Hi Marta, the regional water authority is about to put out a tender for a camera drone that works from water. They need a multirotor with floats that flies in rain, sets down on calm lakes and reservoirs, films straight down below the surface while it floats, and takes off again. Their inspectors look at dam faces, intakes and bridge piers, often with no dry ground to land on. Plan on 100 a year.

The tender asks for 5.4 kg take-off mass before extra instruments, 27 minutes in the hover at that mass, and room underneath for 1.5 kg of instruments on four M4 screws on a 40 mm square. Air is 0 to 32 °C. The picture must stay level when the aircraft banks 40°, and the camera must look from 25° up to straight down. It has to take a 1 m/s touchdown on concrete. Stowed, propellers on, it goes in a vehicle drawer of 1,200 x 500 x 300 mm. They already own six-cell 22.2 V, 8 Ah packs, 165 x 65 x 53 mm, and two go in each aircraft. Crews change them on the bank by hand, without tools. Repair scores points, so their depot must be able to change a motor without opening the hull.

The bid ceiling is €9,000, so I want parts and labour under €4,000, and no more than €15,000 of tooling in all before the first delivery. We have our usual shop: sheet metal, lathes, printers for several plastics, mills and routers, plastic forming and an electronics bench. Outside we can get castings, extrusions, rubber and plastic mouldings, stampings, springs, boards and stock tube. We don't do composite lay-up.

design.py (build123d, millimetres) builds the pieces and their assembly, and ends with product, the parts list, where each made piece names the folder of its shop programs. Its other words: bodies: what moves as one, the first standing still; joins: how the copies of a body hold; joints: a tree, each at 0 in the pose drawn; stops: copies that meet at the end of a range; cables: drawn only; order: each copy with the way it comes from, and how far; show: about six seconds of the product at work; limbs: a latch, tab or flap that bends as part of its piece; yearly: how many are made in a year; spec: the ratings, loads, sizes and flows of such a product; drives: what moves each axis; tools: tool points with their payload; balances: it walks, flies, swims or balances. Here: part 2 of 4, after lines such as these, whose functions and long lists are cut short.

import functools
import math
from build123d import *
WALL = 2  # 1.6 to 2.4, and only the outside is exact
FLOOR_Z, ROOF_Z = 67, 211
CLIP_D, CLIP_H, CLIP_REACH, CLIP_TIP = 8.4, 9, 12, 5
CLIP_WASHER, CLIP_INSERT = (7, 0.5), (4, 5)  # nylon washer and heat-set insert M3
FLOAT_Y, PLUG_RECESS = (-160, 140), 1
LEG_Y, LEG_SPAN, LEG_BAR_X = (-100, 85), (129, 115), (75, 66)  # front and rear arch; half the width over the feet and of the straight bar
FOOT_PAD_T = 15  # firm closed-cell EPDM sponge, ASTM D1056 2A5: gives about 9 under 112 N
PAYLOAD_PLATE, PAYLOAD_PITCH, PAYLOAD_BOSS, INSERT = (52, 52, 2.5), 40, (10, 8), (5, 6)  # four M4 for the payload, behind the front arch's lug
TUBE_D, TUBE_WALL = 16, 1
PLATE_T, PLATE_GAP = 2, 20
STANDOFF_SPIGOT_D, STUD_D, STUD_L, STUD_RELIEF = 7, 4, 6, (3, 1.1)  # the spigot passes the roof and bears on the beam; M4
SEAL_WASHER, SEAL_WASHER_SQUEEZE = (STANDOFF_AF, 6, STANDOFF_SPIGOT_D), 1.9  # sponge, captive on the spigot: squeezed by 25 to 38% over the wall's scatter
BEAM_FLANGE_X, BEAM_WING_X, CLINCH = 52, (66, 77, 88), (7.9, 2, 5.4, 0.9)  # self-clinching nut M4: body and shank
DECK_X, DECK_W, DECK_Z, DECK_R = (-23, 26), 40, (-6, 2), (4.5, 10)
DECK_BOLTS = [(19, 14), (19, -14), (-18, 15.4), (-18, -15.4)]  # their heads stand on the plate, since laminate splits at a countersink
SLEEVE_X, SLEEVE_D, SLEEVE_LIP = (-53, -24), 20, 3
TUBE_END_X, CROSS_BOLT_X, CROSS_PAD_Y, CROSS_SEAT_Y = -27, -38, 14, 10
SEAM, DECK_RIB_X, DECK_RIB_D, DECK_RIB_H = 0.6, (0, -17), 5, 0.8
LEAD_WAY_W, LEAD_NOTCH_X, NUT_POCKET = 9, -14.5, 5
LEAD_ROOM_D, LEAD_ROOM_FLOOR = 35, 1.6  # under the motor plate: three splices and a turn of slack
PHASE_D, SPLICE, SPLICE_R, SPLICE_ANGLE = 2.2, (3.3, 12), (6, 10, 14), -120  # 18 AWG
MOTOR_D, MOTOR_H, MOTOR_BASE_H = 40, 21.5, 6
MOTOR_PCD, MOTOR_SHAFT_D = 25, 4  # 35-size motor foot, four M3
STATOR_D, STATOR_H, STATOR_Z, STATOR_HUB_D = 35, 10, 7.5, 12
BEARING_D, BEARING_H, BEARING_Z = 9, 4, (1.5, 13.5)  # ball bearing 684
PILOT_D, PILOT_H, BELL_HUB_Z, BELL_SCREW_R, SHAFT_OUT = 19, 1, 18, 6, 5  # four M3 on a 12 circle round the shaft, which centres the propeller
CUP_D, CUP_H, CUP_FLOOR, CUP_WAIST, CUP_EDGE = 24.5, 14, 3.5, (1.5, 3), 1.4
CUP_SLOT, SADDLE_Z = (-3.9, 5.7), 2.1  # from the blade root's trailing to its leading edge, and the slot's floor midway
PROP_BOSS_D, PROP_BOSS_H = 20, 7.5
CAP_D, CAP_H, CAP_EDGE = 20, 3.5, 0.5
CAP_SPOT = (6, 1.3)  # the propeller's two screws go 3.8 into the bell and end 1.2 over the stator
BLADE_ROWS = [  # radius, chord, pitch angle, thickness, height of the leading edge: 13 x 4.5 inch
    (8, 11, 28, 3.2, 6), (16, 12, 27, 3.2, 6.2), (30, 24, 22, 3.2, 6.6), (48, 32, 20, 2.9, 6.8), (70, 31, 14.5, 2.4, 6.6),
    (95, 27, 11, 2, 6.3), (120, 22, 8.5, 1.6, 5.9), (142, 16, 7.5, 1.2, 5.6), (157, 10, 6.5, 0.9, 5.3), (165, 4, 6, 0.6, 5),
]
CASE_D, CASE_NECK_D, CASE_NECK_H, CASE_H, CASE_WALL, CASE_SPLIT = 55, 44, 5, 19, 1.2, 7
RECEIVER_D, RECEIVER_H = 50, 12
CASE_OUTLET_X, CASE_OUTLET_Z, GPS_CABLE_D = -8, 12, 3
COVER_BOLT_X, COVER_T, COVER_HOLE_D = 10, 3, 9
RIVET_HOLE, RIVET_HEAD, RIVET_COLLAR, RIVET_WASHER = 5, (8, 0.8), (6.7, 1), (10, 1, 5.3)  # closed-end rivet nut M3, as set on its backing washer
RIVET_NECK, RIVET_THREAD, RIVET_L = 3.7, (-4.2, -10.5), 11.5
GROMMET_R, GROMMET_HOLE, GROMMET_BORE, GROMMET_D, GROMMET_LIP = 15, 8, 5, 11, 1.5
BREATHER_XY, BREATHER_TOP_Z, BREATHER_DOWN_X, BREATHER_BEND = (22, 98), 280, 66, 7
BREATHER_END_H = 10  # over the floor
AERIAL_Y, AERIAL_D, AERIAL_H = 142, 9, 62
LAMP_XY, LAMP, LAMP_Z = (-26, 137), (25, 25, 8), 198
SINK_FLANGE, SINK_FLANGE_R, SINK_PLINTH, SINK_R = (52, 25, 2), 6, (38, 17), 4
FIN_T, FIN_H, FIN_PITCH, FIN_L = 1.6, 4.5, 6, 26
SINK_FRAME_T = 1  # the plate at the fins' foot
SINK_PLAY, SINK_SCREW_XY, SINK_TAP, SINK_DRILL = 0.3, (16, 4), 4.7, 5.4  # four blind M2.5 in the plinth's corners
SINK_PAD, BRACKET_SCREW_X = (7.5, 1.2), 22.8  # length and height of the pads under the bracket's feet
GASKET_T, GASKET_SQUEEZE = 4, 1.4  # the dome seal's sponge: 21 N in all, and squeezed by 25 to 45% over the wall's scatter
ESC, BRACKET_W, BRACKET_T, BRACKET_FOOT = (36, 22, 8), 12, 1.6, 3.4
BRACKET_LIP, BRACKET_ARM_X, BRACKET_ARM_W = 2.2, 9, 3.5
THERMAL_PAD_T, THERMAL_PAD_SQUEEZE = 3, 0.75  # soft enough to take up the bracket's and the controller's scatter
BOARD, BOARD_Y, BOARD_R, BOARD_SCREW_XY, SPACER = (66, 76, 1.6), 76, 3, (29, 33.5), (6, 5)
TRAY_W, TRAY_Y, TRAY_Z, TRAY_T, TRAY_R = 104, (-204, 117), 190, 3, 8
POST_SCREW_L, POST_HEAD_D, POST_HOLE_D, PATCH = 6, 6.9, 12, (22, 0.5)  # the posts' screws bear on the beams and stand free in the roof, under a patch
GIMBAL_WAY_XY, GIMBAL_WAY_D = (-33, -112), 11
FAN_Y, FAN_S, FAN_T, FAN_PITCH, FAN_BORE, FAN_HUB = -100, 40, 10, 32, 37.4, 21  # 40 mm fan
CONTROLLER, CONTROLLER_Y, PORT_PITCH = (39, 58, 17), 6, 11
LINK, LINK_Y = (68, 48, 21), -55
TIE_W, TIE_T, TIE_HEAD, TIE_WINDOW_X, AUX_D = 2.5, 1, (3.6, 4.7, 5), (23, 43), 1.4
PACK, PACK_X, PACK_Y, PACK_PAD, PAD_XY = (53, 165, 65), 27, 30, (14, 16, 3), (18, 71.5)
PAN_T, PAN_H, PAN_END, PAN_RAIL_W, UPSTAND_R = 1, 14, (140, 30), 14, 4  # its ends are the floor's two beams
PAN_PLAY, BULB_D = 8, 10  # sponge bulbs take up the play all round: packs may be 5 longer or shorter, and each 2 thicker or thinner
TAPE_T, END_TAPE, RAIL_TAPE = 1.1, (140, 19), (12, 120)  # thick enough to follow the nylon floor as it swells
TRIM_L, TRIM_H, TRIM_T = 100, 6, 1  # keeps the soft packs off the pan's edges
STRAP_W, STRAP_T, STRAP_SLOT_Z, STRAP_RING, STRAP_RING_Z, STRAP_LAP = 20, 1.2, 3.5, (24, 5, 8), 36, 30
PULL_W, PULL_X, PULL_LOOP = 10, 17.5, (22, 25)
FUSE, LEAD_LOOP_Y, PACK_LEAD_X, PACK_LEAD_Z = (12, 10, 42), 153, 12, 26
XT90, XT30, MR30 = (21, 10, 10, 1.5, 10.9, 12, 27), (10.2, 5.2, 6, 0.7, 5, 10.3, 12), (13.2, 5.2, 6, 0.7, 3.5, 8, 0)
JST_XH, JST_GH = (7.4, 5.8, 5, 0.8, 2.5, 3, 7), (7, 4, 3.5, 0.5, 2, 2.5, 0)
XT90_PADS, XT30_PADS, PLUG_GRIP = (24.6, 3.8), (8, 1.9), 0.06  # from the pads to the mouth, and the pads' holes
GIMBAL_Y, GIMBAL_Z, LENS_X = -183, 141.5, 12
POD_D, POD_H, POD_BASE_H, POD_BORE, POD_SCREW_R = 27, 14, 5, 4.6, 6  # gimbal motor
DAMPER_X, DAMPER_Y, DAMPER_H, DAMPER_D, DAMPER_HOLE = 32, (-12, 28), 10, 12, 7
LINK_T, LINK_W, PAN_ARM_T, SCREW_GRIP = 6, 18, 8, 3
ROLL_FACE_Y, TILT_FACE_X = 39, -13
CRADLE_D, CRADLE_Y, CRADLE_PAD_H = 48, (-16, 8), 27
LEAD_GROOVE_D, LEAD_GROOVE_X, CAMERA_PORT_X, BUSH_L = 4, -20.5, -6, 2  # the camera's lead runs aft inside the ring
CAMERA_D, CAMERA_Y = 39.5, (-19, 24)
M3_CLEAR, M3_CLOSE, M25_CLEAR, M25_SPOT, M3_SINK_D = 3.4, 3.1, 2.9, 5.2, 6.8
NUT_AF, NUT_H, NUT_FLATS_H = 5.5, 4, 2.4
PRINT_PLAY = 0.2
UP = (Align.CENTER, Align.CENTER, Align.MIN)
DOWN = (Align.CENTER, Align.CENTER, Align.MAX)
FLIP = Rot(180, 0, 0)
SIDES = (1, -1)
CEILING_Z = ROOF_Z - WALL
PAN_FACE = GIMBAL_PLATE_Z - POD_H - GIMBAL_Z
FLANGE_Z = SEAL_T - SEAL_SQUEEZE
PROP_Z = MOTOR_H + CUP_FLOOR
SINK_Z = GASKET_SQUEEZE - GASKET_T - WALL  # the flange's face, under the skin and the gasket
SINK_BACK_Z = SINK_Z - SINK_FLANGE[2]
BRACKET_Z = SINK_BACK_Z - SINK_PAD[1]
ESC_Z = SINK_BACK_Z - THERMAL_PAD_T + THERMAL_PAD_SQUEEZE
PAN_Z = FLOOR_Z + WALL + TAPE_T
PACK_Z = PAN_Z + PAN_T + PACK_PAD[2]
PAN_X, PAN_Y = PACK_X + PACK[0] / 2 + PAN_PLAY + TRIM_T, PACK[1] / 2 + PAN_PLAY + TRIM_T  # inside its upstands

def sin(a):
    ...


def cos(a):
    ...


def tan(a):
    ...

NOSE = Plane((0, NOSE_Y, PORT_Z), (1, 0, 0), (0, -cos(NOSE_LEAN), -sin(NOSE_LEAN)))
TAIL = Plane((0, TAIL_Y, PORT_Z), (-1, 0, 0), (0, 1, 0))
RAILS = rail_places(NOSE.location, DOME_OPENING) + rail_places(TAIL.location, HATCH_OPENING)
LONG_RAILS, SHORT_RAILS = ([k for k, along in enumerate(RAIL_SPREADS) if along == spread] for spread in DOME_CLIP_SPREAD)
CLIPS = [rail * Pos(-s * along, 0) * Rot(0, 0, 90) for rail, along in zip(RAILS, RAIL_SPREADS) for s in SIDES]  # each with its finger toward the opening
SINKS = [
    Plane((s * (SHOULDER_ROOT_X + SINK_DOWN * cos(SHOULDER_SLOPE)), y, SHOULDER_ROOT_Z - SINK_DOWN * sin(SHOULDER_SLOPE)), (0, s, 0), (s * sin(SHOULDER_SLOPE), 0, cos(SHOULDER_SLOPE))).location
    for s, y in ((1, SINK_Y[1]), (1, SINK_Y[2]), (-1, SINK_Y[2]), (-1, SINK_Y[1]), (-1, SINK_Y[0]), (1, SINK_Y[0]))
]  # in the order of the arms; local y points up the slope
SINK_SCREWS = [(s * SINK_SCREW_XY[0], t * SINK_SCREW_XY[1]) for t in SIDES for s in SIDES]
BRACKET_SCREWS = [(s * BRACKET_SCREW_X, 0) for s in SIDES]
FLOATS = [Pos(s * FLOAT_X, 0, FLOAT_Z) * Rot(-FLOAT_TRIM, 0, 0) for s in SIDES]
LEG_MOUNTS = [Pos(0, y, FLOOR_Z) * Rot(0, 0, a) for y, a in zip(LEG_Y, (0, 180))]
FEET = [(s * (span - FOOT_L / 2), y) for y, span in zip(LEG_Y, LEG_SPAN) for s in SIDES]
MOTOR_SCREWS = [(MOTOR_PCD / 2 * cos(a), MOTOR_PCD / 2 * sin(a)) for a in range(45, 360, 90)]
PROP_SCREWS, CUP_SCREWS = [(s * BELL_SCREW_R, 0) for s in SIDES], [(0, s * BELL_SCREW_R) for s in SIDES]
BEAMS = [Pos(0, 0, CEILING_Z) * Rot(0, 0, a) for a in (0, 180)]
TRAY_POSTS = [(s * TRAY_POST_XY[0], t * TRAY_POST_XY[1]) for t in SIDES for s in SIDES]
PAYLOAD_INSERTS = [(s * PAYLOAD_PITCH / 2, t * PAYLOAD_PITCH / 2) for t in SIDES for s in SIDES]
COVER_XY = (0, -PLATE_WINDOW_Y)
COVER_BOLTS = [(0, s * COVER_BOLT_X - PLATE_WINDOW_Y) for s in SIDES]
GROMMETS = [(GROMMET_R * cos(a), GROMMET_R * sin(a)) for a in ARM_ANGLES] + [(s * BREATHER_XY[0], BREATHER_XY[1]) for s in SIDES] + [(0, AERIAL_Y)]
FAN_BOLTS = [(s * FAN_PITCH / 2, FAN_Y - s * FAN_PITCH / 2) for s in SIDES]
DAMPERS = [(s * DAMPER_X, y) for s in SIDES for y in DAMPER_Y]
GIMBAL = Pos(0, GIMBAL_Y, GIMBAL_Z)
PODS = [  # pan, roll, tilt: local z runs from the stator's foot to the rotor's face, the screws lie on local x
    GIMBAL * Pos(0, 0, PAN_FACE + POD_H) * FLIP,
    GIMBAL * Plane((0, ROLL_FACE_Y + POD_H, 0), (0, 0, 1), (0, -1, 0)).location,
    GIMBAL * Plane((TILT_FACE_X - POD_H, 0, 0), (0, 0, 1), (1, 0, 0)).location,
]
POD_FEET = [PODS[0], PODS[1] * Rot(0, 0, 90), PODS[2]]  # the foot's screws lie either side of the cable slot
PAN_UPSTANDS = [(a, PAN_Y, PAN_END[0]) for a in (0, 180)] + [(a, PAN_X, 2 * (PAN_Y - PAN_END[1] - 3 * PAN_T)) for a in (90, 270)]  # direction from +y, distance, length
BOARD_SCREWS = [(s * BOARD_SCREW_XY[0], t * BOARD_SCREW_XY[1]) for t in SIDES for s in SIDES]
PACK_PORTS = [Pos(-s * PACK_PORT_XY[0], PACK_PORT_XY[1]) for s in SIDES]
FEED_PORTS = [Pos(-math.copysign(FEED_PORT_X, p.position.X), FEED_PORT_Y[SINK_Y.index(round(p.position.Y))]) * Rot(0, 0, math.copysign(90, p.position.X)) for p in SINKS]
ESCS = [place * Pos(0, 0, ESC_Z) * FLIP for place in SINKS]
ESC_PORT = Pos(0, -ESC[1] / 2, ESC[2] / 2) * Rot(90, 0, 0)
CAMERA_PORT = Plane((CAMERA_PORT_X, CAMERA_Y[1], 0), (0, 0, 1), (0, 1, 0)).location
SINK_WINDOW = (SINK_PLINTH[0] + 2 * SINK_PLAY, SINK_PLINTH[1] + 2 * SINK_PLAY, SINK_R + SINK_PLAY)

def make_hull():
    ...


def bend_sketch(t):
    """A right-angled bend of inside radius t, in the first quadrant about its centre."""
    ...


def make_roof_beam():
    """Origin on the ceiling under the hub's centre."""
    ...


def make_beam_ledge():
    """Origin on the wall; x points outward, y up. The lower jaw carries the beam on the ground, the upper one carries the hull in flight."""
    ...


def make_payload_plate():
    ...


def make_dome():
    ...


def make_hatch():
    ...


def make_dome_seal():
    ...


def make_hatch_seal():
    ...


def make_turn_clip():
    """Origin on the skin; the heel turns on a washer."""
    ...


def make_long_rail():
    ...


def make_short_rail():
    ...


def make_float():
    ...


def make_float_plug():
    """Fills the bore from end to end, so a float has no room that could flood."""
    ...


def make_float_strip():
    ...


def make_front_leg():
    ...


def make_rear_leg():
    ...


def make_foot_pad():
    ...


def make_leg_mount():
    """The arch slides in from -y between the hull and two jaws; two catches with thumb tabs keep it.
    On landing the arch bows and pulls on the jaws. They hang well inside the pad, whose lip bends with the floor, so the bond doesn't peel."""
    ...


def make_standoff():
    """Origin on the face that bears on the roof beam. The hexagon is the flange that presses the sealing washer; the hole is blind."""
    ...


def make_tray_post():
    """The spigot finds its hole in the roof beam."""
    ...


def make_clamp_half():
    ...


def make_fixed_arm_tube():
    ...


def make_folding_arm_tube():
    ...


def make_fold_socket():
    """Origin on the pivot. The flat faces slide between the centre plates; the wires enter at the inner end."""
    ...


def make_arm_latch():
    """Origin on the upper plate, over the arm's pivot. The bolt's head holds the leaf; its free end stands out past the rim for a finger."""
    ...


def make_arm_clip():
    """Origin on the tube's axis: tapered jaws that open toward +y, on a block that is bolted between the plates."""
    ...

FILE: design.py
# ---- Motor mount, motor, propeller
def deck_sketch():
    with BuildSketch() as deck:
        with Locations((sum(DECK_X) / 2, 0)):
            Rectangle(DECK_X[1] - DECK_X[0], DECK_W)
        fillet(deck.vertices().group_by(Axis.X)[0], DECK_R[0])
        fillet(deck.vertices().group_by(Axis.X)[-1], DECK_R[1])
    return deck.sketch


def make_motor_mount():
    """Origin where the motor's axis meets the tube's."""
    deck, pocket = deck_sketch(), NUT_AF + PRINT_PLAY
    mouth, bore = SLEEVE_X[0] - SLEEVE_LIP, (TUBE_D + PRINT_PLAY) / 2
    with BuildPart() as mount:
        extrude(Pos(0, 0, DECK_Z[0]) * deck, DECK_Z[1] - DECK_Z[0])
        fillet(mount.edges().group_by(Axis.Z)[0], 1.2)
        with Locations(*[(x, s * (DECK_W / 2 + DECK_RIB_H - DECK_RIB_D / 2), DECK_Z[1]) for x in DECK_RIB_X for s in SIDES]):  # two ribs on each side of the deck
            Cylinder(DECK_RIB_D / 2, DECK_Z[1] - DECK_Z[0] - 1.5, align=DOWN)
        with BuildSketch(Plane.XY):  # sleeve, with a rib at each end of the bolt's pad
            r = SLEEVE_D / 2
            Polygon((mouth, 0), (SLEEVE_X[1], 0), (SLEEVE_X[1], r - 1.5), (SLEEVE_X[1] - 1.5, r), (mouth + 0.6, r), (mouth, r - 0.6), align=None)
            with Locations(*[(CROSS_BOLT_X + s * 9.5, 0) for s in SIDES]):
                Rectangle(2, r + 0.5, align=(Align.CENTER, Align.MIN))
        revolve(axis=Axis.X)
        with BuildSketch(Plane.XZ):  # the mouth is cut back below, and leaves a lip on top
            Polygon((mouth, -r), (SLEEVE_X[0], -r), (SLEEVE_X[0], -5), (SLEEVE_X[0] + 2, 0), (SLEEVE_X[0] + 2, 2), (mouth, 6), align=None)
        extrude(amount=r, both=True, mode=Mode.SUBTRACT)
        with BuildSketch(Plane.XZ):
            with Locations((CROSS_BOLT_X, 0)):
                RectangleRounded(19, 11, 2)
        extrude(amount=CROSS_PAD_Y, both=True)
        with Locations(*[(CROSS_BOLT_X, s * CROSS_PAD_Y) for s in SIDES]):  # seam along each pad
            Box(SLEEVE_D, 2 * SEAM, SEAM, mode=Mode.SUBTRACT)
        with BuildSketch(Plane.XY.offset(DECK_Z[0] - 1)):  # neck
            Polygon((TUBE_END_X - 1, -9), (DECK_X[0] + 3, -13), (DECK_X[0] + 3, 13), (TUBE_END_X - 1, 9), align=None)
        extrude(amount=DECK_Z[1] - DECK_Z[0] + 1)
        with Locations(Pos(TUBE_END_X, 0) * Rot(0, -90, 0)):
            Cylinder(bore, TUBE_END_X - mouth, align=UP, mode=Mode.SUBTRACT)
        with Locations((0, 0, DECK_Z[0] + LEAD_ROOM_FLOOR)):  # room for the motor's screws and splices, with drains and a way to the tube
            Cylinder(LEAD_ROOM_D / 2, MOTOR_H, align=UP, mode=Mode.SUBTRACT)
            Box(0.1 - TUBE_END_X, LEAD_WAY_W, DECK_Z[1] - DECK_Z[0] - LEAD_ROOM_FLOOR, align=(Align.MAX, Align.CENTER, Align.MIN), mode=Mode.SUBTRACT)
            with GridLocations(8, 0, 3, 1):
                Box(4, 20, 4, mode=Mode.SUBTRACT)
        with Locations(*DECK_BOLTS):
            Hole(M3_CLEAR / 2)
        with BuildSketch(Plane.XY.offset(DECK_Z[0])):
            with Locations(*DECK_BOLTS):
                RegularPolygon(pocket / 2, 6, major_radius=False)
        extrude(amount=NUT_POCKET, mode=Mode.SUBTRACT)
        with Locations(Pos(CROSS_BOLT_X, CROSS_PAD_Y) * Rot(-90, 0, 0)):
            CounterBoreHole(M3_CLEAR / 2, 3.1, CROSS_PAD_Y - CROSS_SEAT_Y)
        with BuildSketch(Plane.XZ.offset(CROSS_SEAT_Y)):
            with Locations((CROSS_BOLT_X, 0)):
                RegularPolygon(pocket / 2, 6, major_radius=False)
        extrude(amount=NUT_H, mode=Mode.SUBTRACT)
    return mount.part


def make_motor_plate():
    deck = deck_sketch()
    with BuildPart() as plate:
        with BuildSketch():
            add(deck)
            with Locations((DECK_X[0], 0)):
                RectangleRounded(2 * (LEAD_NOTCH_X - DECK_X[0]), LEAD_WAY_W, 2, mode=Mode.SUBTRACT)
            Circle(BEARING_D / 2 + 0.5, mode=Mode.SUBTRACT)
        extrude(amount=PLATE_T)
        with Locations(*MOTOR_SCREWS, *DECK_BOLTS):
            Hole(M3_CLEAR / 2)
    return plate.part


def make_splice():
    with BuildPart() as splice:
        Cylinder(SPLICE[0] / 2, SPLICE[1])
        chamfer(splice.edges().filter_by(GeomType.CIRCLE), 0.3)
        Hole(PHASE_D / 2)
    return splice.part


def make_motor_base():
    r, top = MOTOR_D / 2, BEARING_Z[1] + BEARING_H
    with BuildPart() as base:
        with BuildSketch(Plane.XZ):
            seat, hub = BEARING_D / 2, STATOR_HUB_D / 2
            Polygon((seat, 0), (r - 2.5, 0), (r, MOTOR_BASE_H - 1.5), (r, MOTOR_BASE_H), (r - 1.5, MOTOR_BASE_H), (r - 2.5, 4.5), (hub, 4.5), (hub, top), (seat, top),
                    (seat, BEARING_Z[1]), (seat - 0.5, BEARING_Z[1]), (seat - 0.5, BEARING_Z[0] + BEARING_H), (seat, BEARING_Z[0] + BEARING_H), align=None)
        revolve(axis=Axis.Z)
        with PolarLocations(r - 3.5, 3, -90, 270):  # cooling windows
            Box(10, 11, 3.6, align=UP, mode=Mode.SUBTRACT)
        with Locations((2 - r, 0, 0)):  # boss from which the three leads go down through the plate
            Box(3, LEAD_WAY_W - 1, 4.4, align=UP)
        with Locations(*MOTOR_SCREWS):
            Cylinder(3 / 2, 4.5, align=UP, mode=Mode.SUBTRACT)
    return base.part


def make_motor_windings():  # twelve wound teeth
    with BuildPart() as stator:
        with BuildSketch(Plane.XY.offset(STATOR_Z)):
            Circle(STATOR_D / 2)
            Circle(STATOR_HUB_D / 2, mode=Mode.SUBTRACT)
        extrude(amount=STATOR_H)
        with BuildSketch(Plane.XY.offset(STATOR_Z - 1.5)):
            Circle(STATOR_D / 2 - 1.2)
            Circle(10.2, mode=Mode.SUBTRACT)
        extrude(amount=STATOR_H + 3)
        with PolarLocations(14, 12):
            Box(9, 1.4, MOTOR_H, align=UP, mode=Mode.SUBTRACT)
    return stator.part


def make_motor_bearing():
    with BuildPart() as bearing:
        Cylinder(BEARING_D / 2, BEARING_H, align=UP)
        Hole(MOTOR_SHAFT_D / 2)
    return bearing.part


def make_motor_bell():
    r, skirt, shaft = MOTOR_D / 2, MOTOR_BASE_H + 0.5, MOTOR_SHAFT_D / 2 - 0.03
    race, clip, end = BEARING_Z[1] + BEARING_H + 0.05, BEARING_Z[0] - 0.05, PROP_Z + SHAFT_OUT
    with BuildPart() as bell:
        with BuildSketch(Plane.XZ) as half:
            Polygon((0, 0.3), (2.8, 0.3), (2.8, clip), (shaft, clip), (shaft, race), (2.8, race), (2.8, BELL_HUB_Z), (9.5, BELL_HUB_Z), (9.5, 19.7), (r - 3, 19.7), (r - 1, 17.8), (r - 1, skirt), (r, skirt),
                    (r, MOTOR_H), (PILOT_D / 2, MOTOR_H), (PILOT_D / 2, MOTOR_H + PILOT_H), (shaft, MOTOR_H + PILOT_H), (shaft, end - 0.5), (shaft - 0.5, end), (0, end), align=None)
            fillet(half.vertices().group_by(Axis.X)[-1].sort_by(Axis.Y)[-1], 3.5)
        revolve(axis=Axis.Z)
        with Locations((0, 0, STATOR_Z)):
            with PolarLocations(r - 1.5, 14):  # magnets
                Box(1.4, 6, STATOR_H, align=UP)
        with BuildSketch(Plane.XY.offset(18.3)):  # air windows between six spokes
            with PolarLocations(15.8, 6, 30):
                RectangleRounded(5.4, 9, 1.5)
        extrude(amount=4, mode=Mode.SUBTRACT)
        with Locations(*[(x, y, BELL_HUB_Z) for x, y in PROP_SCREWS + CUP_SCREWS]):
            Cylinder(3 / 2, MOTOR_H + PILOT_H - BELL_HUB_Z, align=UP, mode=Mode.SUBTRACT)
    return bell.part


def drive_cup(hand):
    """Its two slots lie off centre and slope like the blade roots. A propeller of the other hand rests on the rim, 6 mm proud: off the shaft, and its screws end 2 mm short of the bell."""
    slope = tan(BLADE_ROWS[0][2])
    with BuildPart() as slot:
        with BuildSketch(Plane.YZ):
            Polygon(*[(hand * y, CUP_FLOOR + SADDLE_Z + y * slope) for y in CUP_SLOT], *[(hand * y, CUP_H) for y in CUP_SLOT[::-1]], align=None)
        extrude(amount=CUP_D, dir=(1, 0, 0))
    with BuildPart() as cup:
        Cylinder(CUP_D / 2, CUP_H, align=UP)
        foot = cup.faces().sort_by(Axis.Z)[0]
        chamfer(foot.edges(), *CUP_WAIST, reference=foot)
        fillet(cup.edges().group_by(Axis.Z)[-1], CUP_EDGE)
        with PolarLocations(0, 2):
            add(slot.part, mode=Mode.SUBTRACT)
        with Locations((0, 0, CUP_FLOOR)):
            Cylinder(PROP_BOSS_D / 2 + PRINT_PLAY, CUP_H, align=UP, mode=Mode.SUBTRACT)
            with Locations(*CUP_SCREWS):
                CounterSinkHole(M3_CLEAR / 2, M3_SINK_D / 2, counter_sink_angle=90)
        with Locations(*PROP_SCREWS):
            Hole(M3_CLEAR / 2)
        Hole(MOTOR_SHAFT_D / 2 + PRINT_PLAY)
        Cylinder(PILOT_D / 2 + PRINT_PLAY, PILOT_H, align=UP, mode=Mode.SUBTRACT)
    return cup.part


def make_ccw_drive_cup():
    return drive_cup(1)


def make_cw_drive_cup():
    return drive_cup(-1)


def propeller(hand):
    """hand 1 turns anticlockwise seen from above."""
    with BuildPart() as blade:
        for r, chord, pitch, thick, lead_z in BLADE_ROWS:
            with BuildSketch(Plane.YZ.offset(r)):
                lead = Vector(hand * min(chord / 2, 3 + chord / 4), lead_z)
                along, normal = Vector(-hand * cos(pitch), -sin(pitch)), Vector(-hand * sin(pitch), cos(pitch))
                with BuildLine():
                    Bezier(lead, lead + normal * 1.3 * thick + along * 0.05 * chord, lead + normal * 0.9 * thick + along * 0.55 * chord, lead + along * chord)
                    Bezier(lead + along * chord, lead + along * 0.55 * chord, lead - normal * 0.45 * thick + along * 0.05 * chord, lead)
                make_face()
        loft()
    with BuildPart() as prop:
        Cylinder(PROP_BOSS_D / 2, PROP_BOSS_H, align=UP)
        with PolarLocations(0, 2):
            add(blade.part)
        Hole(MOTOR_SHAFT_D / 2)
        with Locations(*PROP_SCREWS):
            Hole(M3_CLOSE / 2)
    return prop.part


def make_ccw_propeller():
    return propeller(1)


def make_cw_propeller():
    return propeller(-1)


def make_rotor_cap():
    """Lies in the cup's rim, and spreads the pull of the two screws over the propeller's boss."""
    with BuildPart() as cap:
        Cylinder(CAP_D / 2, CAP_H, align=UP)
        chamfer(cap.edges().group_by(Axis.Z)[-1], CAP_EDGE)
        with Locations(*[(x, y, CAP_H) for x, y in PROP_SCREWS]):
            CounterBoreHole(M3_CLOSE / 2, CAP_SPOT[0] / 2, CAP_SPOT[1])
    return cap.part


# ---- Receiver case and roof fittings
def make_case_base():
    r, room = CASE_D / 2, RECEIVER_D / 2 + PRINT_PLAY
    spigot = r - CASE_WALL - 0.1
    with BuildPart() as base:
        with BuildSketch(Plane.XZ):
            Polygon((0, 0), (CASE_NECK_D / 2, 0), (CASE_NECK_D / 2, CASE_NECK_H - 1.5), (r - 1.5, CASE_NECK_H - 0.8), (r, CASE_NECK_H + 0.5), (r, CASE_SPLIT), (spigot, CASE_SPLIT),
                    (spigot, CASE_SPLIT + 2.5), (room, CASE_SPLIT + 2.5), (room, CASE_NECK_H + 0.5), (CASE_NECK_D / 2 - 2, CASE_NECK_H + 0.5), (CASE_NECK_D / 2 - 2, 1.5), (0, 1.5), align=None)
        revolve(axis=Axis.Z)
    return base.part


def make_case_lid():
    with BuildPart() as lid:
        with Locations((0, 0, CASE_SPLIT)):
            Cylinder(CASE_D / 2, CASE_H - CASE_SPLIT, align=UP)
        fillet(lid.edges().group_by(Axis.Z)[-1], 1.8)
        with BuildSketch(Plane.XY.offset(CASE_SPLIT)):  # cable outlet
            with Locations((CASE_OUTLET_X, 2 - CASE_D / 2)):
                RectangleRounded(8, 8, 1.5)
        extrude(amount=CASE_H - CASE_SPLIT - 2)
        Cylinder(CASE_D / 2 - CASE_WALL, CASE_H - CASE_WALL, align=UP, mode=Mode.SUBTRACT)
        with Locations((CASE_OUTLET_X, -CASE_D / 2, 0)):
            Box(GPS_CABLE_D + 0.4, 10, CASE_OUTLET_Z + GPS_CABLE_D / 2 + 0.2, align=UP, mode=Mode.SUBTRACT)
    return lid.part


def make_satellite_receiver():
    with BuildPart() as part:
        Cylinder(RECEIVER_D / 2, RECEIVER_H, align=UP)
        fillet(part.edges().group_by(Axis.Z)[-1], 2)
    return part.part


def make_cable_cover():
    """Slotted, so that it slides under the hub and round the lead once the plug is through the roof."""
    way = GPS_CABLE_D + 2 * PRINT_PLAY
    with BuildPart() as cover:
        with BuildSketch():
            SlotCenterToCenter(2 * COVER_BOLT_X, COVER_HOLE_D + 4)
        extrude(amount=COVER_T)
        Cone(COVER_HOLE_D / 2 + 1.5, GPS_CABLE_D / 2 + 2, 2 * COVER_T, align=UP)
        Hole(way / 2)
        Box(way, COVER_HOLE_D, 2 * COVER_T, align=(Align.CENTER, Align.MAX, Align.MIN), mode=Mode.SUBTRACT)
        with GridLocations(2 * COVER_BOLT_X, 0, 2, 1):
            Hole(M3_CLEAR / 2)
            Cylinder(RIVET_HEAD[0] / 2 + 0.3, RIVET_HEAD[1], align=UP, mode=Mode.SUBTRACT)
    return cover.part


def grommet(skin):
    with BuildPart() as part:
        with Locations((0, 0, 0), (0, 0, -WALL - GROMMET_LIP)):
            Cylinder(GROMMET_D / 2, GROMMET_LIP, align=UP)
        chamfer([part.edges().group_by(Axis.Z)[k][0] for k in (0, -1)], 0.6)
        Cylinder(GROMMET_HOLE / 2, WALL, align=DOWN)
        with Locations((0, 0, GROMMET_LIP - skin)):
            Cylinder(GROMMET_BORE / 2, WALL + 2 * GROMMET_LIP, align=DOWN, mode=Mode.SUBTRACT)
    return part.part


def make_grommet():
    return grommet(0)


def make_clear_grommet():
    return grommet(0.6)


def breather(side):
    """Origin in its grommet: a gooseneck above the roof, and down the hull's side to the floor."""
    top, across, bend = BREATHER_TOP_Z - ROOF_Z, side * (BREATHER_DOWN_X - BREATHER_XY[0]), BREATHER_BEND
    with BuildPart() as tube:
        with BuildLine() as path:
            FilletPolyline((0, 2 * bend + 1, top - 16), (0, 2 * bend + 1, top), (0, 0, top), (0, 0, -12), (across, 0, -12), (across, 0, FLOOR_Z + WALL + BREATHER_END_H - ROOF_Z), radius=bend)
        with BuildSketch(Plane((0, 2 * bend + 1, top - 16))):
            Circle(GROMMET_BORE / 2)
            Circle(GROMMET_BORE / 2 - 1, mode=Mode.SUBTRACT)
        sweep(path=path.wire())
    return tube.part


def make_right_breather():
    return breather(1)


def make_left_breather():
    return breather(-1)


def make_breather_clip():
    """Origin on the battery pan under the tube's end: a bonding foot that butts the rear upstand, a post and an eye."""
    eye, top = GROMMET_BORE + 4, BREATHER_END_H + 7
    heel, toe = (PACK_Y + PAN_Y - y - BREATHER_XY[1] for y in (PAN_T, PAN_END[1]))
    with BuildPart() as clip:
        with BuildSketch(Plane.YZ):
            Polygon((toe, 0), (heel, 0), (heel, 2), (6, 2), (6, top), (3, top), (3, 2), (toe, 2), align=None)
        extrude(amount=2, both=True)
        with Locations((0, 0, top)):
            Cylinder(eye / 2, 5, align=DOWN)
            Cylinder(GROMMET_BORE / 2 + 0.1, 5, align=DOWN, mode=Mode.SUBTRACT)
    return clip.part


def make_aerial():
    with BuildPart() as aerial:
        Cone(AERIAL_D / 2, AERIAL_D / 2 - 1, AERIAL_H, align=UP)
        fillet(aerial.edges().group_by(Axis.Z)[-1], 2.5)
        Cylinder(GROMMET_BORE / 2, 11, align=DOWN)
    return aerial.part


def make_lamp_post():
    """Origin on the ceiling over the lamp: a bonding pad, a leg and a shelf."""
    drop, t, edge = CEILING_Z - LAMP_Z, 2, -LAMP[0] / 2 - 0.5
    with BuildPart() as post:
        with BuildSketch(Plane.XZ):
            Polygon((edge, 0), (edge - 10, 0), (edge - 10, -t), (edge - t, -t), (edge - t, -drop - t), (LAMP[0] / 2, -drop - t), (LAMP[0] / 2, -drop), (edge, -drop), align=None)
        extrude(amount=10, both=True)
    return post.part


# ---- Speed controllers
def make_heat_sink():
    """Origin on the skin of the shoulder; the flange lies inside and the fins stand outside. The plinth's top is the frame's seat, and so the gasket's compression stop."""
    with BuildPart() as sink:
        with BuildSketch(Plane.XY.offset(SINK_Z)):
            RectangleRounded(*SINK_FLANGE[:2], SINK_FLANGE_R)
        extrude(amount=-SINK_FLANGE[2])
        with Locations(*[(s * (SINK_FLANGE[0] - SINK_PAD[0]) / 2, 0, BRACKET_Z) for s in SIDES]):
            Box(SINK_PAD[0], BRACKET_W, SINK_PAD[1], align=UP)
        with BuildSketch():
            RectangleRounded(*SINK_PLINTH, SINK_R)
        extrude(amount=SINK_Z)
        with GridLocations(0, FIN_PITCH, 1, 3):
            Box(FIN_L, FIN_T, FIN_H, align=UP)
        with Locations(*SINK_SCREWS):
            Hole(2.5 / 2, SINK_TAP)  # M2.5, blind, so that no screw opens into the hull
            Hole(2.05 / 2, SINK_DRILL)
        with Locations(*BRACKET_SCREWS):
            Hole(2.5 / 2)  # M2.5
    return sink.part


def make_sink_frame():
    """Screwed down on the plinth, metal on metal. It backs the wall over the whole gasket, and the wall slides under it as it swells."""
    with BuildPart() as frame:
        with BuildSketch():
            RectangleRounded(*SINK_FLANGE[:2], SINK_FLANGE_R)
            RectangleRounded(FIN_L + 2 * SINK_PLAY, 2 * FIN_PITCH + FIN_T + 2 * SINK_PLAY, 0.5, mode=Mode.SUBTRACT)
            with Locations(*SINK_SCREWS):
                Circle(M25_CLEAR / 2, mode=Mode.SUBTRACT)
        extrude(amount=SINK_FRAME_T)
    return frame.part


def make_sink_gasket():
    """An unbroken ring at its free thickness; wall and flange each press in half of the squeeze."""
    with BuildPart() as gasket:
        with BuildSketch():
            RectangleRounded(*SINK_FLANGE[:2], SINK_FLANGE_R)
            RectangleRounded(*SINK_WINDOW, mode=Mode.SUBTRACT)
        extrude(amount=GASKET_T)
    return gasket.part


def make_controller_bracket():
    """A strap that presses the controller onto its thermal pad, and four lips that keep it there; z = 0 is the face of the sink's pads."""
    inner, end, low = ESC[0] / 2 + PRINT_PLAY, SINK_FLANGE[0] / 2, ESC_Z - BRACKET_Z - ESC[2]
    side = ESC[1] / 2 + PRINT_PLAY
    outer = inner + BRACKET_T
    with BuildPart() as bracket:
        with BuildSketch(Plane.XZ):
            Polygon((0, low), (0, low - BRACKET_T), (outer, low - BRACKET_T), (outer, -BRACKET_FOOT), (end, -BRACKET_FOOT), (end, 0), (inner, 0), (inner, low), align=None)
            mirror(about=Plane.YZ)
        extrude(amount=BRACKET_W / 2, both=True)
        with BuildSketch(*[Plane.YZ.shift_origin((0, 0, low)).offset(s * BRACKET_ARM_X) for s in SIDES]):
            Polygon((0, 0), (0, -BRACKET_T), (side + BRACKET_T, -BRACKET_T), (side + BRACKET_T, BRACKET_LIP), (side, BRACKET_LIP), (side, 0), align=None)
            mirror(about=Plane.YZ)
        extrude(amount=BRACKET_ARM_W / 2, both=True)
        with Locations(*BRACKET_SCREWS):
            Hole(M25_CLEAR / 2)
    return bracket.part


def unit(size, corner=3, edge=0.8, kind=None, ports=()):
    """A bought unit's case, standing on z = 0, with its sockets."""
    with BuildPart() as case:
        with BuildSketch():
            RectangleRounded(size[0], size[1], corner)
        extrude(amount=size[2])
        chamfer(case.edges().group_by(Axis.Z)[-1], edge)
        for port in ports:
            add(key(kind, kind[2]).moved(port), mode=Mode.SUBTRACT)
    return case.part


# ---- Plugs and sockets: origin in the mouth, z pointing from the shroud to the half with the nose
def key(kind, depth, grip=0):
    """A nose, or the pocket for it. Two cut corners let it in one way only."""
    width, height, _, wall = kind[:4]
    with BuildPart() as nose:
        with BuildSketch() as section:
            Rectangle(width - 2 * wall, height - 2 * wall + grip)
            chamfer(section.vertices().group_by(Axis.X)[0], height / 5)
        extrude(amount=-depth)
    return nose.part


def nosed(kind):
    with BuildPart() as half:
        with BuildSketch():
            RectangleRounded(*kind[:2], kind[3])
        extrude(amount=kind[5])
        add(key(kind, kind[2] - 0.5, PLUG_GRIP))
    return half.part


def shrouded(kind):
    with BuildPart() as half:
        with BuildSketch():
            RectangleRounded(*kind[:2], kind[3])
        extrude(amount=-kind[6])
        add(key(kind, kind[2]), mode=Mode.SUBTRACT)
    return half.part

# ---- Board, tray, fan, batteries
def make_distribution_board():
    with BuildPart() as board:
        with BuildSketch():
            RectangleRounded(*BOARD[:2], BOARD_R)
            with Locations(*BOARD_SCREWS):
                Circle(3.2 / 2, mode=Mode.SUBTRACT)
            for ports, kind, pads in ((PACK_PORTS, XT90, XT90_PADS), (FEED_PORTS, XT30, XT30_PADS)):
                with Locations(*ports):
                    with GridLocations(kind[4], 0, 2, 1):
                        Circle(pads[1] / 2, mode=Mode.SUBTRACT)
        extrude(amount=BOARD[2])
    return board.part


def make_tray():
    with BuildPart() as tray:
        with BuildSketch():
            with Locations((0, sum(TRAY_Y) / 2)):
                RectangleRounded(TRAY_W, TRAY_Y[1] - TRAY_Y[0], TRAY_R)
            with Locations((0, GIMBAL_Y - 10)):  # the pan motor hangs through this fork
                SlotCenterToCenter(20, POD_D + 7, rotation=90, mode=Mode.SUBTRACT)
            with Locations((0, FAN_Y)):
                Circle(FAN_BORE / 2, mode=Mode.SUBTRACT)
            for y, w, h in ((-141, 40, 26), (LINK_Y, 48, 28), (CONTROLLER_Y, 20, 38), (BOARD_Y, 46, 58)):  # lightening
                with Locations((0, y)):
                    RectangleRounded(w, h, 4, mode=Mode.SUBTRACT)
            with Locations((0, CONTROLLER_Y)):
                with GridLocations(sum(TIE_WINDOW_X), 0, 2, 1):
                    RectangleRounded(TIE_WINDOW_X[1] - TIE_WINDOW_X[0], 56, 4, mode=Mode.SUBTRACT)
            with Locations(GIMBAL_WAY_XY):
                Circle(GIMBAL_WAY_D / 2, mode=Mode.SUBTRACT)
            with Locations(*TRAY_POSTS, *FAN_BOLTS, *[(x, BOARD_Y + y) for x, y in BOARD_SCREWS]):
                Circle(M3_CLEAR / 2, mode=Mode.SUBTRACT)
            with Locations(*[(x, GIMBAL_Y + y) for x, y in DAMPERS]):
                Circle(DAMPER_HOLE / 2, mode=Mode.SUBTRACT)
        extrude(amount=TRAY_T)
    return tray.part


def make_cable_tie():
    """Origin under the tray: through two of its windows and round the flight controller, with the supply wires under it."""
    window, side, low = TIE_WINDOW_X[0], CONTROLLER[0] / 2, -CONTROLLER[2]
    with BuildSketch() as inside:
        Polygon((0, low - AUX_D), (side - 1, low - AUX_D), (side, low), (window, 0), (window, TRAY_T), (0, TRAY_T), align=None)
        mirror(about=Plane.YZ)
    with BuildPart() as tie:
        with BuildSketch(Plane.XZ):
            add(offset(inside.sketch, TIE_T, mode=Mode.PRIVATE))
            add(inside.sketch, mode=Mode.SUBTRACT)
        extrude(amount=TIE_W / 2, both=True)
        with Locations((window + TIE_HEAD[0] / 2, 0, TRAY_T)):
            Box(*TIE_HEAD, align=DOWN)
    return tie.part


def make_fan_frame():
    with BuildPart() as frame:
        with BuildSketch():
            RectangleRounded(FAN_S, FAN_S, 3.4)
            Circle(FAN_BORE / 2, mode=Mode.SUBTRACT)
            with GridLocations(FAN_PITCH, FAN_PITCH, 2, 2):
                Circle(3.5 / 2, mode=Mode.SUBTRACT)
        extrude(amount=FAN_T)
        with BuildSketch():
            Circle(FAN_HUB / 2)
            with PolarLocations(14.5, 3, -90):
                Rectangle(9.6, 3.8)
        extrude(amount=2)
    return frame.part


def make_fan_impeller():
    with BuildPart() as impeller:
        with Locations((0, 0, 2.3)):
            Cylinder(FAN_HUB / 2, 7.2, align=UP)
        with PolarLocations(13.6, 7):
            with Locations(Pos(0, 0, 6) * Rot(40, 0, 0)):
                Box(8, 8.5, 0.8)
    return impeller.part


def make_battery():
    with BuildPart() as pack:
        Box(*PACK, align=UP)
        fillet(pack.edges().filter_by(Axis.Y), 4)
    return pack.part


def pan_floor():
    """Two end strips and two rails, as far as the bends."""
    x, y, inner = PAN_X - PAN_T, PAN_Y - PAN_T, PAN_Y - PAN_END[1]
    with BuildSketch() as floor:
        Rectangle(2 * x, 2 * y)
        with GridLocations(0, y + inner, 1, 2):
            Rectangle(PAN_END[0], y - inner)
        with GridLocations(2 * x, 2 * inner - 3 * PAN_T, 2, 2):  # bend reliefs
            Circle(1.5 * PAN_T, mode=Mode.SUBTRACT)
        RectangleRounded(2 * (PAN_X - PAN_RAIL_W), 2 * inner, 6, mode=Mode.SUBTRACT)
    return floor.sketch


def make_battery_pan():
    """Upstands on four sides set the packs' place; each pack's strap passes through a slot at the foot of each end."""
    floor, bend = pan_floor(), bend_sketch(PAN_T)
    with BuildPart() as pan:
        extrude(floor, PAN_T)
        for angle, reach, length in PAN_UPSTANDS:
            turn = Rot(0, 0, angle)
            extrude(turn * Plane((0, reach - PAN_T, 2 * PAN_T), (0, 1, 0), (-1, 0, 0)).location * bend, length / 2, both=True)
            with BuildSketch(Plane(turn * Plane.XZ.offset(-reach).location)) as upstand:
                with Locations((0, 2 * PAN_T)):
                    Rectangle(length, PAN_H - 2 * PAN_T, align=(Align.CENTER, Align.MIN))
                fillet(upstand.vertices().group_by(Axis.Y)[-1], UPSTAND_R)
            extrude(amount=-PAN_T)
        with GridLocations(2 * PACK_X, 2 * PAN_Y, 2, 2):
            Box(STRAP_W + 2, 2 * STRAP_SLOT_Z, STRAP_SLOT_Z, align=UP, mode=Mode.SUBTRACT)
    return pan.part


def tape(size):
    with BuildPart() as strip:
        Box(*size, TAPE_T, align=DOWN)
    return strip.part


def make_edge_trim():
    """Origin on the middle of an upstand's top edge; the bulb faces the packs."""
    with BuildPart() as trim:
        with Locations((0, 0, TRIM_T)):
            Box(TRIM_L, PAN_T + 2 * TRIM_T, TRIM_H, align=DOWN)
        fillet(trim.edges().filter_by(Axis.X).group_by(Axis.Z)[-1], TRIM_T)
        with BuildSketch(Plane.YZ):
            with Locations((-PAN_T / 2 - TRIM_T - BULB_D / 2, TRIM_T - BULB_D / 2)):
                Circle(BULB_D / 2)
                Rectangle(BULB_D / 2 + TRIM_T / 2, TRIM_H / 2, align=(Align.MIN, Align.MIN))
        extrude(amount=TRIM_L / 2, both=True)
        Box(TRIM_L, PAN_T, TRIM_H, align=DOWN, mode=Mode.SUBTRACT)
    return trim.part


def make_battery_strap():
    """Origin under the pan: through both slots and lengthwise round one pack. Its ring faces the hatch, above the sill, and its end is laid back over the pack's edge."""
    end, pack_y, top = PAN_Y + PAN_T, PACK[1] / 2, PACK_Z - PAN_Z + PACK[2]
    trim, foot = PAN_H + TRIM_T - TRIM_H, Vector(end + TRIM_T, PAN_H + TRIM_T)
    ring = foot + (Vector(pack_y, top) - foot) * ((STRAP_RING_Z - foot.Y) / (top - foot.Y))
    with BuildSketch() as inside:
        Polygon((0, STRAP_SLOT_Z), (end, STRAP_SLOT_Z), (end, trim - 2 * TRIM_T), (foot.X, trim), foot, (pack_y, top), (0, top), align=None)
        mirror(about=Plane.YZ)
    with BuildSketch() as lap:
        add(offset(inside.sketch, 2 * STRAP_T, mode=Mode.PRIVATE))
        with Locations((pack_y - STRAP_LAP, STRAP_RING_Z)):
            Rectangle(pack_y, top, align=(Align.MIN, Align.MIN), mode=Mode.INTERSECT)
    with BuildPart() as strap:
        with BuildSketch(Plane.YZ):
            add(offset(inside.sketch, STRAP_T, mode=Mode.PRIVATE))
            add(lap.sketch)
            add(inside.sketch, mode=Mode.SUBTRACT)
        extrude(amount=STRAP_W / 2, both=True)
        with Locations((0, ring.X + STRAP_T, STRAP_RING_Z)):
            Box(*STRAP_RING)
    return strap.part


def make_pull_loop():
    """Origin on the pack's rear top edge: webbing stuck to its end and its top, with a loop for one finger."""
    out, high = PULL_LOOP
    with BuildPart() as loop:
        with BuildSketch(Plane.YZ):
            Polygon((-2 * high, 0), (out, 0), (out, -high), (0, -high), (0, -2 * high), (1, -2 * high), (1, -high - 1), (out + 1, -high - 1), (out + 1, 1), (-2 * high, 1), align=None)
        extrude(amount=PULL_W / 2, both=True)
        ends = loop.edges().filter_by(Axis.X).group_by(Axis.Y)
        fillet(ends[-2], 8)
        fillet(loop.edges().filter_by(Axis.X).group_by(Axis.Y)[-1], 9)
    return loop.part


# ---- Gimbal
def make_gimbal_plate():
    with BuildPart() as plate:
        with BuildSketch():
            with Locations((0, sum(DAMPER_Y) / 2)):
                RectangleRounded(2 * DAMPER_X + 16, DAMPER_Y[1] - DAMPER_Y[0] + 16, 8)
            with Locations(*DAMPERS):
                Circle(DAMPER_HOLE / 2, mode=Mode.SUBTRACT)
            with GridLocations(2 * POD_SCREW_R, 0, 2, 1):
                Circle(M25_CLEAR / 2, mode=Mode.SUBTRACT)
            Circle(2.5, mode=Mode.SUBTRACT)
            with Locations((POD_D / 2 + 6, 0)):  # for the pan motor's own lead
                Circle(DAMPER_HOLE / 2, mode=Mode.SUBTRACT)
        extrude(amount=PLATE_T)
    return plate.part


def make_damper():
    lip, neck, ball = DAMPER_HOLE / 2 + 1.5, DAMPER_HOLE / 2, DAMPER_D / 2
    top = DAMPER_H + PLATE_T
    with BuildPart() as damper:
        with BuildSketch(Plane.XZ):
            with BuildLine():
                Polyline((lip, DAMPER_H), (neck, DAMPER_H), (neck, top), (lip, top), (neck, top + 1.5), (2, top + 1.5), (2, -TRAY_T - 1.5), (neck, -TRAY_T - 1.5), (lip, -TRAY_T), (neck, -TRAY_T), (neck, 0), (lip, 0))
                ThreePointArc((lip, 0), (ball, DAMPER_H / 2), (lip, DAMPER_H))
            make_face()
        revolve(axis=Axis.Z)
    return damper.part


def make_gimbal_stator():
    with BuildPart() as stator:
        Cylinder(POD_D / 2, POD_BASE_H, align=UP)
        Cylinder(11, POD_H - 3.8, align=UP)  # windings, bearings and encoder
        Hole(3.55)
        with GridLocations(2 * POD_SCREW_R, 0, 2, 1):
            Cylinder(2.5 / 2, POD_BASE_H, align=UP, mode=Mode.SUBTRACT)
    return stator.part


def make_gimbal_rotor():
    r, skirt, roof = POD_D / 2, POD_BASE_H + 0.4, POD_H - 3.6
    with BuildPart() as rotor:
        with BuildSketch(Plane.XZ):
            Polygon((POD_BORE / 2, 0.5), (3.5, 0.5), (3.5, roof), (11.3, roof), (11.3, skirt), (r, skirt), (r, POD_H - 0.6), (r - 0.6, POD_H), (POD_BORE / 2, POD_H), align=None)
        revolve(axis=Axis.Z)
        with Locations((0, 0, roof)):
            with GridLocations(2 * POD_SCREW_R, 0, 2, 1):
                Cylinder(2.5 / 2, POD_H, align=UP, mode=Mode.SUBTRACT)
    return rotor.part


def make_pan_arm():
    """Origin where the three gimbal axes meet."""
    front, top = ROLL_FACE_Y + POD_H, PAN_FACE - 2
    back, under = front + LINK_T, top - PAN_ARM_T
    with BuildPart() as arm:
        with BuildSketch(Plane.YZ) as side:
            Polygon((0, under), (front, under), (front, 0), (back, 0), (back, top), (0, top), align=None)
            fillet(side.vertices().filter_by(lambda v: v.X == back and v.Y == top), 12)
            fillet(side.vertices().filter_by(lambda v: v.X == front and v.Y == under), 6)
        extrude(amount=LINK_W / 2, both=True)
        with Locations((0, 0, under)):
            Cylinder(POD_D / 2 - 1, PAN_FACE - under, align=UP)
        with Locations(Pos(0, front) * Rot(-90, 0, 0)):
            Cylinder(POD_D / 2, LINK_T, align=UP)
        with Locations((0, back / 2 + 1, 0)):  # cable slot
            Box(POD_BORE, back + 2, PAN_FACE - 1, align=UP, mode=Mode.SUBTRACT)
        for face, depth in ((Pos(0, 0, PAN_FACE), PAN_FACE - under), (GIMBAL.inverse() * POD_FEET[1], LINK_T)):
            add(pod_holes(depth).moved(face), mode=Mode.SUBTRACT)
    return arm.part


def make_roll_arm():
    """Origin where the three gimbal axes meet."""
    inner, front = TILT_FACE_X - POD_H, ROLL_FACE_Y - LINK_T
    outer = inner - LINK_T
    with BuildPart() as arm:
        with BuildSketch() as plan:
            Polygon((outer, 0), (inner, 0), (inner, front), (0, front), (0, ROLL_FACE_Y), (outer, ROLL_FACE_Y), align=None)
            fillet(plan.vertices().filter_by(lambda v: v.X == outer and v.Y == ROLL_FACE_Y), 12)
            fillet(plan.vertices().filter_by(lambda v: v.X == inner and v.Y == front), 6)
        extrude(amount=LINK_W / 2, both=True)
        with Locations(Pos(0, front) * Rot(-90, 0, 0), Pos(outer, 0) * Rot(0, 90, 0)):
            Cylinder(POD_D / 2, LINK_T, align=UP)
        with Locations((outer / 2 - 1, ROLL_FACE_Y / 2 + 1, 0)):  # cable slot
            Box(2 - outer, ROLL_FACE_Y + 2, POD_BORE, mode=Mode.SUBTRACT)
        for face in (PODS[1] * Pos(0, 0, POD_H) * FLIP, POD_FEET[2]):
            add(pod_holes(LINK_T).moved(GIMBAL.inverse() * face), mode=Mode.SUBTRACT)
    return arm.part


def pod_holes(depth):
    """What a gimbal motor standing on z = 0 needs below it: a way for the cables and two sunk screws."""
    with BuildPart() as holes:
        Cylinder(POD_BORE / 2, depth, align=DOWN)
        with GridLocations(2 * POD_SCREW_R, 0, 2, 1):
            Cylinder(M25_CLEAR / 2, depth, align=DOWN)
            with Locations((0, 0, -SCREW_GRIP)):
                Cylinder(M25_SPOT / 2, depth - SCREW_GRIP, align=DOWN)
    return holes.part


def make_camera_cradle():
    """Origin where the lens axis crosses the tilt axis. The two holes opposite the pad let the key reach its screws."""
    pad = TILT_FACE_X - LENS_X
    with BuildPart() as cradle:
        with BuildSketch(Plane.XZ.offset(-CRADLE_Y[0])) as ring:
            Circle(CRADLE_D / 2)
            with Locations((pad / 2, 0)):
                Rectangle(-pad, CRADLE_PAD_H)
            fillet(ring.vertices().group_by(Axis.X)[-1], 3.2)
            Circle(CAMERA_D / 2 + 0.05, mode=Mode.SUBTRACT)
        extrude(amount=CRADLE_Y[0] - CRADLE_Y[1])
        with Locations(Pos(LEAD_GROOVE_X, -POD_BORE / 2) * Rot(-90, 0, 0)):
            Cylinder(LEAD_GROOVE_D / 2, CRADLE_D, align=UP, mode=Mode.SUBTRACT)
        with Locations(Plane((pad, 0, 0), (0, 0, 1), (-1, 0, 0)).location):
            Cylinder(POD_BORE / 2, -pad, align=DOWN, mode=Mode.SUBTRACT)
            with GridLocations(2 * POD_SCREW_R, 0, 2, 1):
                Cylinder(M25_CLEAR / 2, SCREW_GRIP, align=DOWN, mode=Mode.SUBTRACT)
                with Locations((0, 0, -SCREW_GRIP)):
                    Cylinder(M25_SPOT / 2, CRADLE_D, align=DOWN, mode=Mode.SUBTRACT)
        Cylinder(3 / 2, CRADLE_D, align=DOWN, mode=Mode.SUBTRACT)  # M3, for the set screw
    return cradle.part


def make_camera():
    r, (front, back) = CAMERA_D / 2, CAMERA_Y
    with BuildPart() as camera:
        with BuildSketch() as half:
            Polygon((0, front + 2.5), (6, front + 3), (6.5, front + 4), (10, front + 4), (r - 4, front + 1), (r - 2, front + 1), (r - 2, front), (r, front), (r, back), (0, back), align=None)
            fillet(half.vertices().group_by(Axis.Y)[-1].sort_by(Axis.X)[-1], 7)
        revolve(axis=Axis.Y)
        add(key(JST_GH, JST_GH[2]).moved(CAMERA_PORT), mode=Mode.SUBTRACT)
    return camera.part


# ---- Standard parts
def screw(d, length, head_d, head_h, socket, head="cap"):
    with BuildPart() as part:
        with BuildSketch(Plane.XZ):
            with BuildLine():
                r, big = d / 2, head_d / 2
                if head == "sunk":
                    Polyline((0, 0), (0, -length), (r, -length), (r, -head_h), (big, 0), close=True)
                elif head == "button":
                    Polyline((socket * 0.6, head_h), (0, head_h), (0, -length), (r, -length), (r, 0), (big, 0), (big, 0.25))
                    RadiusArc((big, 0.25), (socket * 0.6, head_h), -1.2 * big)
                else:
                    Polyline((0, head_h), (0, -length), (r, -length), (r, 0), (big, 0), (big, head_h - 0.3), (big - 0.3, head_h), close=True)
            make_face()
        revolve(axis=Axis.Z)
        with BuildSketch(Plane.XY.offset(0 if head == "sunk" else head_h)):
            RegularPolygon(socket / 2, 6, major_radius=False)
        extrude(amount=-0.55 * head_h, mode=Mode.SUBTRACT)
    return part.part


def cap_screw(length):  # ISO 4762 M3
    return screw(3, length, 5.5, 3, 2.5)


def button_screw(length):  # ISO 7380 M3
    return screw(3, length, 5.7, 1.65, 2, "button")


def sunk_screw(length):  # ISO 10642 M3
    return screw(3, length, 6.72, 1.86, 2, "sunk")


def small_screw(length):  # ISO 7380 M2.5
    return screw(2.5, length, 4.7, 1.4, 1.5, "button")


def make_post_screw():  # ISO 7380-2 M3 x 6
    return screw(3, POST_SCREW_L, POST_HEAD_D, 1.65, 2, "button")


def make_set_screw():  # ISO 4026 M3 x 4
    with BuildPart() as part:
        Cylinder(3 / 2, 4, align=DOWN)
        with BuildSketch():
            RegularPolygon(1.5 / 2, 6, major_radius=False)
        extrude(amount=-1.5, mode=Mode.SUBTRACT)
    return part.part


def make_lock_nut():  # ISO 10511 M3
    with BuildPart() as nut:
        with BuildSketch():
            RegularPolygon(NUT_AF / 2, 6, major_radius=False)
        extrude(amount=NUT_FLATS_H)
        Cylinder(2.6, NUT_H, align=UP)
        Hole(3 / 2)
    return nut.part


def make_rivet_nut():
    """As set: the head on the skin, the folded collar behind the backing washer, and a closed end."""
    with BuildPart() as nut:
        Cylinder(RIVET_HEAD[0] / 2, RIVET_HEAD[1], align=UP)
        Cylinder(RIVET_HOLE / 2, RIVET_L, align=DOWN)
        with Locations((0, 0, -WALL - RIVET_WASHER[1])):
            Cylinder(RIVET_COLLAR[0] / 2, RIVET_COLLAR[1], align=DOWN)
        with Locations((0, 0, RIVET_HEAD[1])):
            CounterBoreHole(3 / 2, RIVET_NECK / 2, RIVET_HEAD[1] - RIVET_THREAD[0], RIVET_HEAD[1] - RIVET_THREAD[1])
    return nut.part


def make_clinch_nut():
    with BuildPart() as nut:
        Cylinder(CLINCH[0] / 2, CLINCH[1], align=UP)
        Cylinder(CLINCH[2] / 2, CLINCH[3], align=DOWN)
        Hole(STUD_D / 2)
    return nut.part


def heat_set_insert(d, length, thread):
    with BuildPart() as insert:
        Cylinder(d / 2, length, align=DOWN)
        Hole(thread / 2)
    return insert.part


def make_patch():
    with BuildPart() as patch:
        Cylinder(PATCH[0] / 2, PATCH[1], align=UP)
    return patch.part


def washer(d, t, bore=3.2):
    with BuildPart() as part:
        Cylinder(d / 2, t, align=UP)
        Hole(bore / 2)
    return part.part


if __name__ == "__main__":
    turn_clip, heat_sink, bracket, esc = make_turn_clip(), make_heat_sink(), make_controller_bracket(), unit(ESC, 2, 0.8, MR30, [ESC_PORT])
    long_rail, short_rail, sink_gasket, sink_frame, splice = make_long_rail(), make_short_rail(), make_sink_gasket(), make_sink_frame(), make_splice()
    float_tube, float_plug, float_strip, leg_mount, foot_pad = make_float(), make_float_plug(), make_float_strip(), make_leg_mount(), make_foot_pad()
    roof_beam, beam_ledge, standoff, tray_post = make_roof_beam(), make_beam_ledge(), make_standoff(), make_tray_post()
    clamp_half, fold_socket, arm_clip, arm_latch = make_clamp_half(), make_fold_socket(), make_arm_clip(), make_arm_latch()
    fixed_tube, folding_tube, motor_mount, motor_plate = make_fixed_arm_tube(), make_folding_arm_tube(), make_motor_mount(), make_motor_plate()
    motor_base, windings, bearing, bell = make_motor_base(), make_motor_windings(), make_motor_bearing(), make_motor_bell()
    ccw_cup, cw_cup, ccw_propeller, cw_propeller, rotor_cap = make_ccw_drive_cup(), make_cw_drive_cup(), make_ccw_propeller(), make_cw_propeller(), make_rotor_cap()
    roof_grommet, damper, gimbal_stator, gimbal_rotor = make_grommet(), make_damper(), make_gimbal_stator(), make_gimbal_rotor()
    battery, battery_pad, pull_loop, fuse = make_battery(), unit(PACK_PAD, 4, 0.2), make_pull_loop(), unit(FUSE, 2)
    battery_plug, feed_socket, motor_plug, outlet_plug, signal_plug = (nosed(kind) for kind in (XT90, XT30, MR30, JST_XH, JST_GH))
    battery_socket, feed_plug, outlet_socket = (shrouded(kind) for kind in (XT90, XT30, JST_XH))
    thermal_pad, breather_clip, edge_trim = unit((*ESC[:2], THERMAL_PAD_T), 2, 0.1), make_breather_clip(), make_edge_trim()
    end_tape, rail_tape, battery_strap, cable_tie, patch = tape(END_TAPE), tape(RAIL_TAPE), make_battery_strap(), make_cable_tie(), make_patch()
    nut, rivet_nut, clinch_nut, insert, clip_insert = make_lock_nut(), make_rivet_nut(), make_clinch_nut(), heat_set_insert(*INSERT, 4), heat_set_insert(*CLIP_INSERT, 3)
    seal_washer, clip_washer, rivet_washer, spacer = washer(*SEAL_WASHER), washer(*CLIP_WASHER), washer(*RIVET_WASHER), washer(*SPACER)
    small_5, small_6, cap_20, cap_25, sunk_6, post_screw = small_screw(5), small_screw(6), cap_screw(20), cap_screw(25), sunk_screw(6), make_post_screw()
    button_6, button_10, button_12, button_16, button_30 = (button_screw(length) for length in (6, 10, 12, 16, 30))
    assembly = Compound(children=[
        Pos(0, 0, 0) * make_hull(),  # Hull-1
        NOSE.location * make_dome_seal(),  # Dome seal-1
        TAIL.location * make_hatch_seal(),  # Hatch seal-1
        NOSE.location * Pos(0, 0, FLANGE_Z) * make_dome(),  # Dome-1
        TAIL.location * Pos(0, 0, FLANGE_Z) * make_hatch(),  # Hatch-1
        *[place * turn_clip for place in CLIPS],  # Turn clip
        *[place * Pos(0, 0, CLIP_H) * button_16 for place in CLIPS],  # Clip screw, nylon patch
        *[place * clip_washer for place in CLIPS],  # Clip washer
        *[place * Pos(0, 0, -WALL) * clip_insert for place in CLIPS],  # Clip insert
        *[RAILS[k] * Pos(0, 0, -WALL) * long_rail for k in LONG_RAILS],  # Long clip rail
        *[RAILS[k] * Pos(0, 0, -WALL) * short_rail for k in SHORT_RAILS],  # Short clip rail
        *[place * Pos(0, sum(FLOAT_Y) / 2) * float_tube for place in FLOATS],  # Float
        *[place * Pos(0, sum(FLOAT_Y) / 2) * float_plug for place in FLOATS],  # Float plug
        *[place * Rot(0, 0, a) * float_strip for place, a in zip(FLOATS, (0, 180))],  # Float strip
        *[place * leg_mount for place in LEG_MOUNTS],  # Leg mount
        Pos(0, LEG_Y[0], FOOT_PAD_T) * make_front_leg(),  # Front leg arch-1
        Pos(0, LEG_Y[1], FOOT_PAD_T) * make_rear_leg(),  # Rear leg arch-1
        *[Pos(x, y, FOOT_PAD_T) * foot_pad for x, y in FEET],  # Foot pad
        Pos(0, 0, FLOOR_Z) * make_payload_plate(),  # Payload plate-1
        *[Pos(x, y, FLOOR_Z - PAYLOAD_BOSS[1]) * FLIP * insert for x, y in PAYLOAD_INSERTS],  # Payload insert
        *[place * heat_sink for place in SINKS],  # Heat sink
        *[place * Pos(0, 0, SINK_Z - GASKET_SQUEEZE / 2) * sink_gasket for place in SINKS],  # Sink gasket
        *[place * sink_frame for place in SINKS],  # Sink frame
        *[place * Pos(x, y, SINK_FRAME_T) * small_5 for place in SINKS for x, y in SINK_SCREWS],  # Sink screw, thread lock
        *[place * Pos(0, 0, SINK_BACK_Z) * FLIP * thermal_pad for place in SINKS],  # Thermal pad
        *[place * esc for place in ESCS],  # Speed controller
        *[place * ESC_PORT * motor_plug for place in ESCS],  # Motor plug
        *[place * Pos(0, 0, BRACKET_Z) * bracket for place in SINKS],  # Controller bracket
        *[place * Pos(x, y, BRACKET_Z - BRACKET_FOOT) * FLIP * small_6 for place in SINKS for x, y in BRACKET_SCREWS],  # Bracket screw, thread lock
        *[Pos(x, y, ROOF_Z) * roof_grommet for x, y in GROMMETS],  # Grommet
        Pos(*LAMP_XY, ROOF_Z) * make_clear_grommet(),  # Clear grommet-1
        Pos(*GROMMETS[6], ROOF_Z) * make_right_breather(),  # Right breather tube-1
        Pos(*GROMMETS[7], ROOF_Z) * make_left_breather(),  # Left breather tube-1
        *[Pos(s * BREATHER_DOWN_X, BREATHER_XY[1], PAN_Z + PAN_T) * breather_clip for s in SIDES],  # Breather clip
        Pos(0, AERIAL_Y, ROOF_Z + GROMMET_LIP) * make_aerial(),  # Aerial-1
        Pos(*LAMP_XY, CEILING_Z) * make_lamp_post(),  # Lamp post-1
        Pos(*LAMP_XY, LAMP_Z) * unit(LAMP),  # Status lamp-1
        Pos(*COVER_XY, ROOF_Z) * Rot(0, 0, 90) * make_cable_cover(),  # Cable cover-1
        *[Pos(x, y, ROOF_Z + COVER_T) * button_12 for x, y in COVER_BOLTS],  # Cover screw, thread lock
        *[Pos(x, y, ROOF_Z) * rivet_nut for x, y in COVER_BOLTS],  # Rivet nut
        *[Pos(x, y, CEILING_Z) * FLIP * rivet_washer for x, y in COVER_BOLTS],  # Backing washer
        *[place * roof_beam for place in BEAMS],  # Roof beam
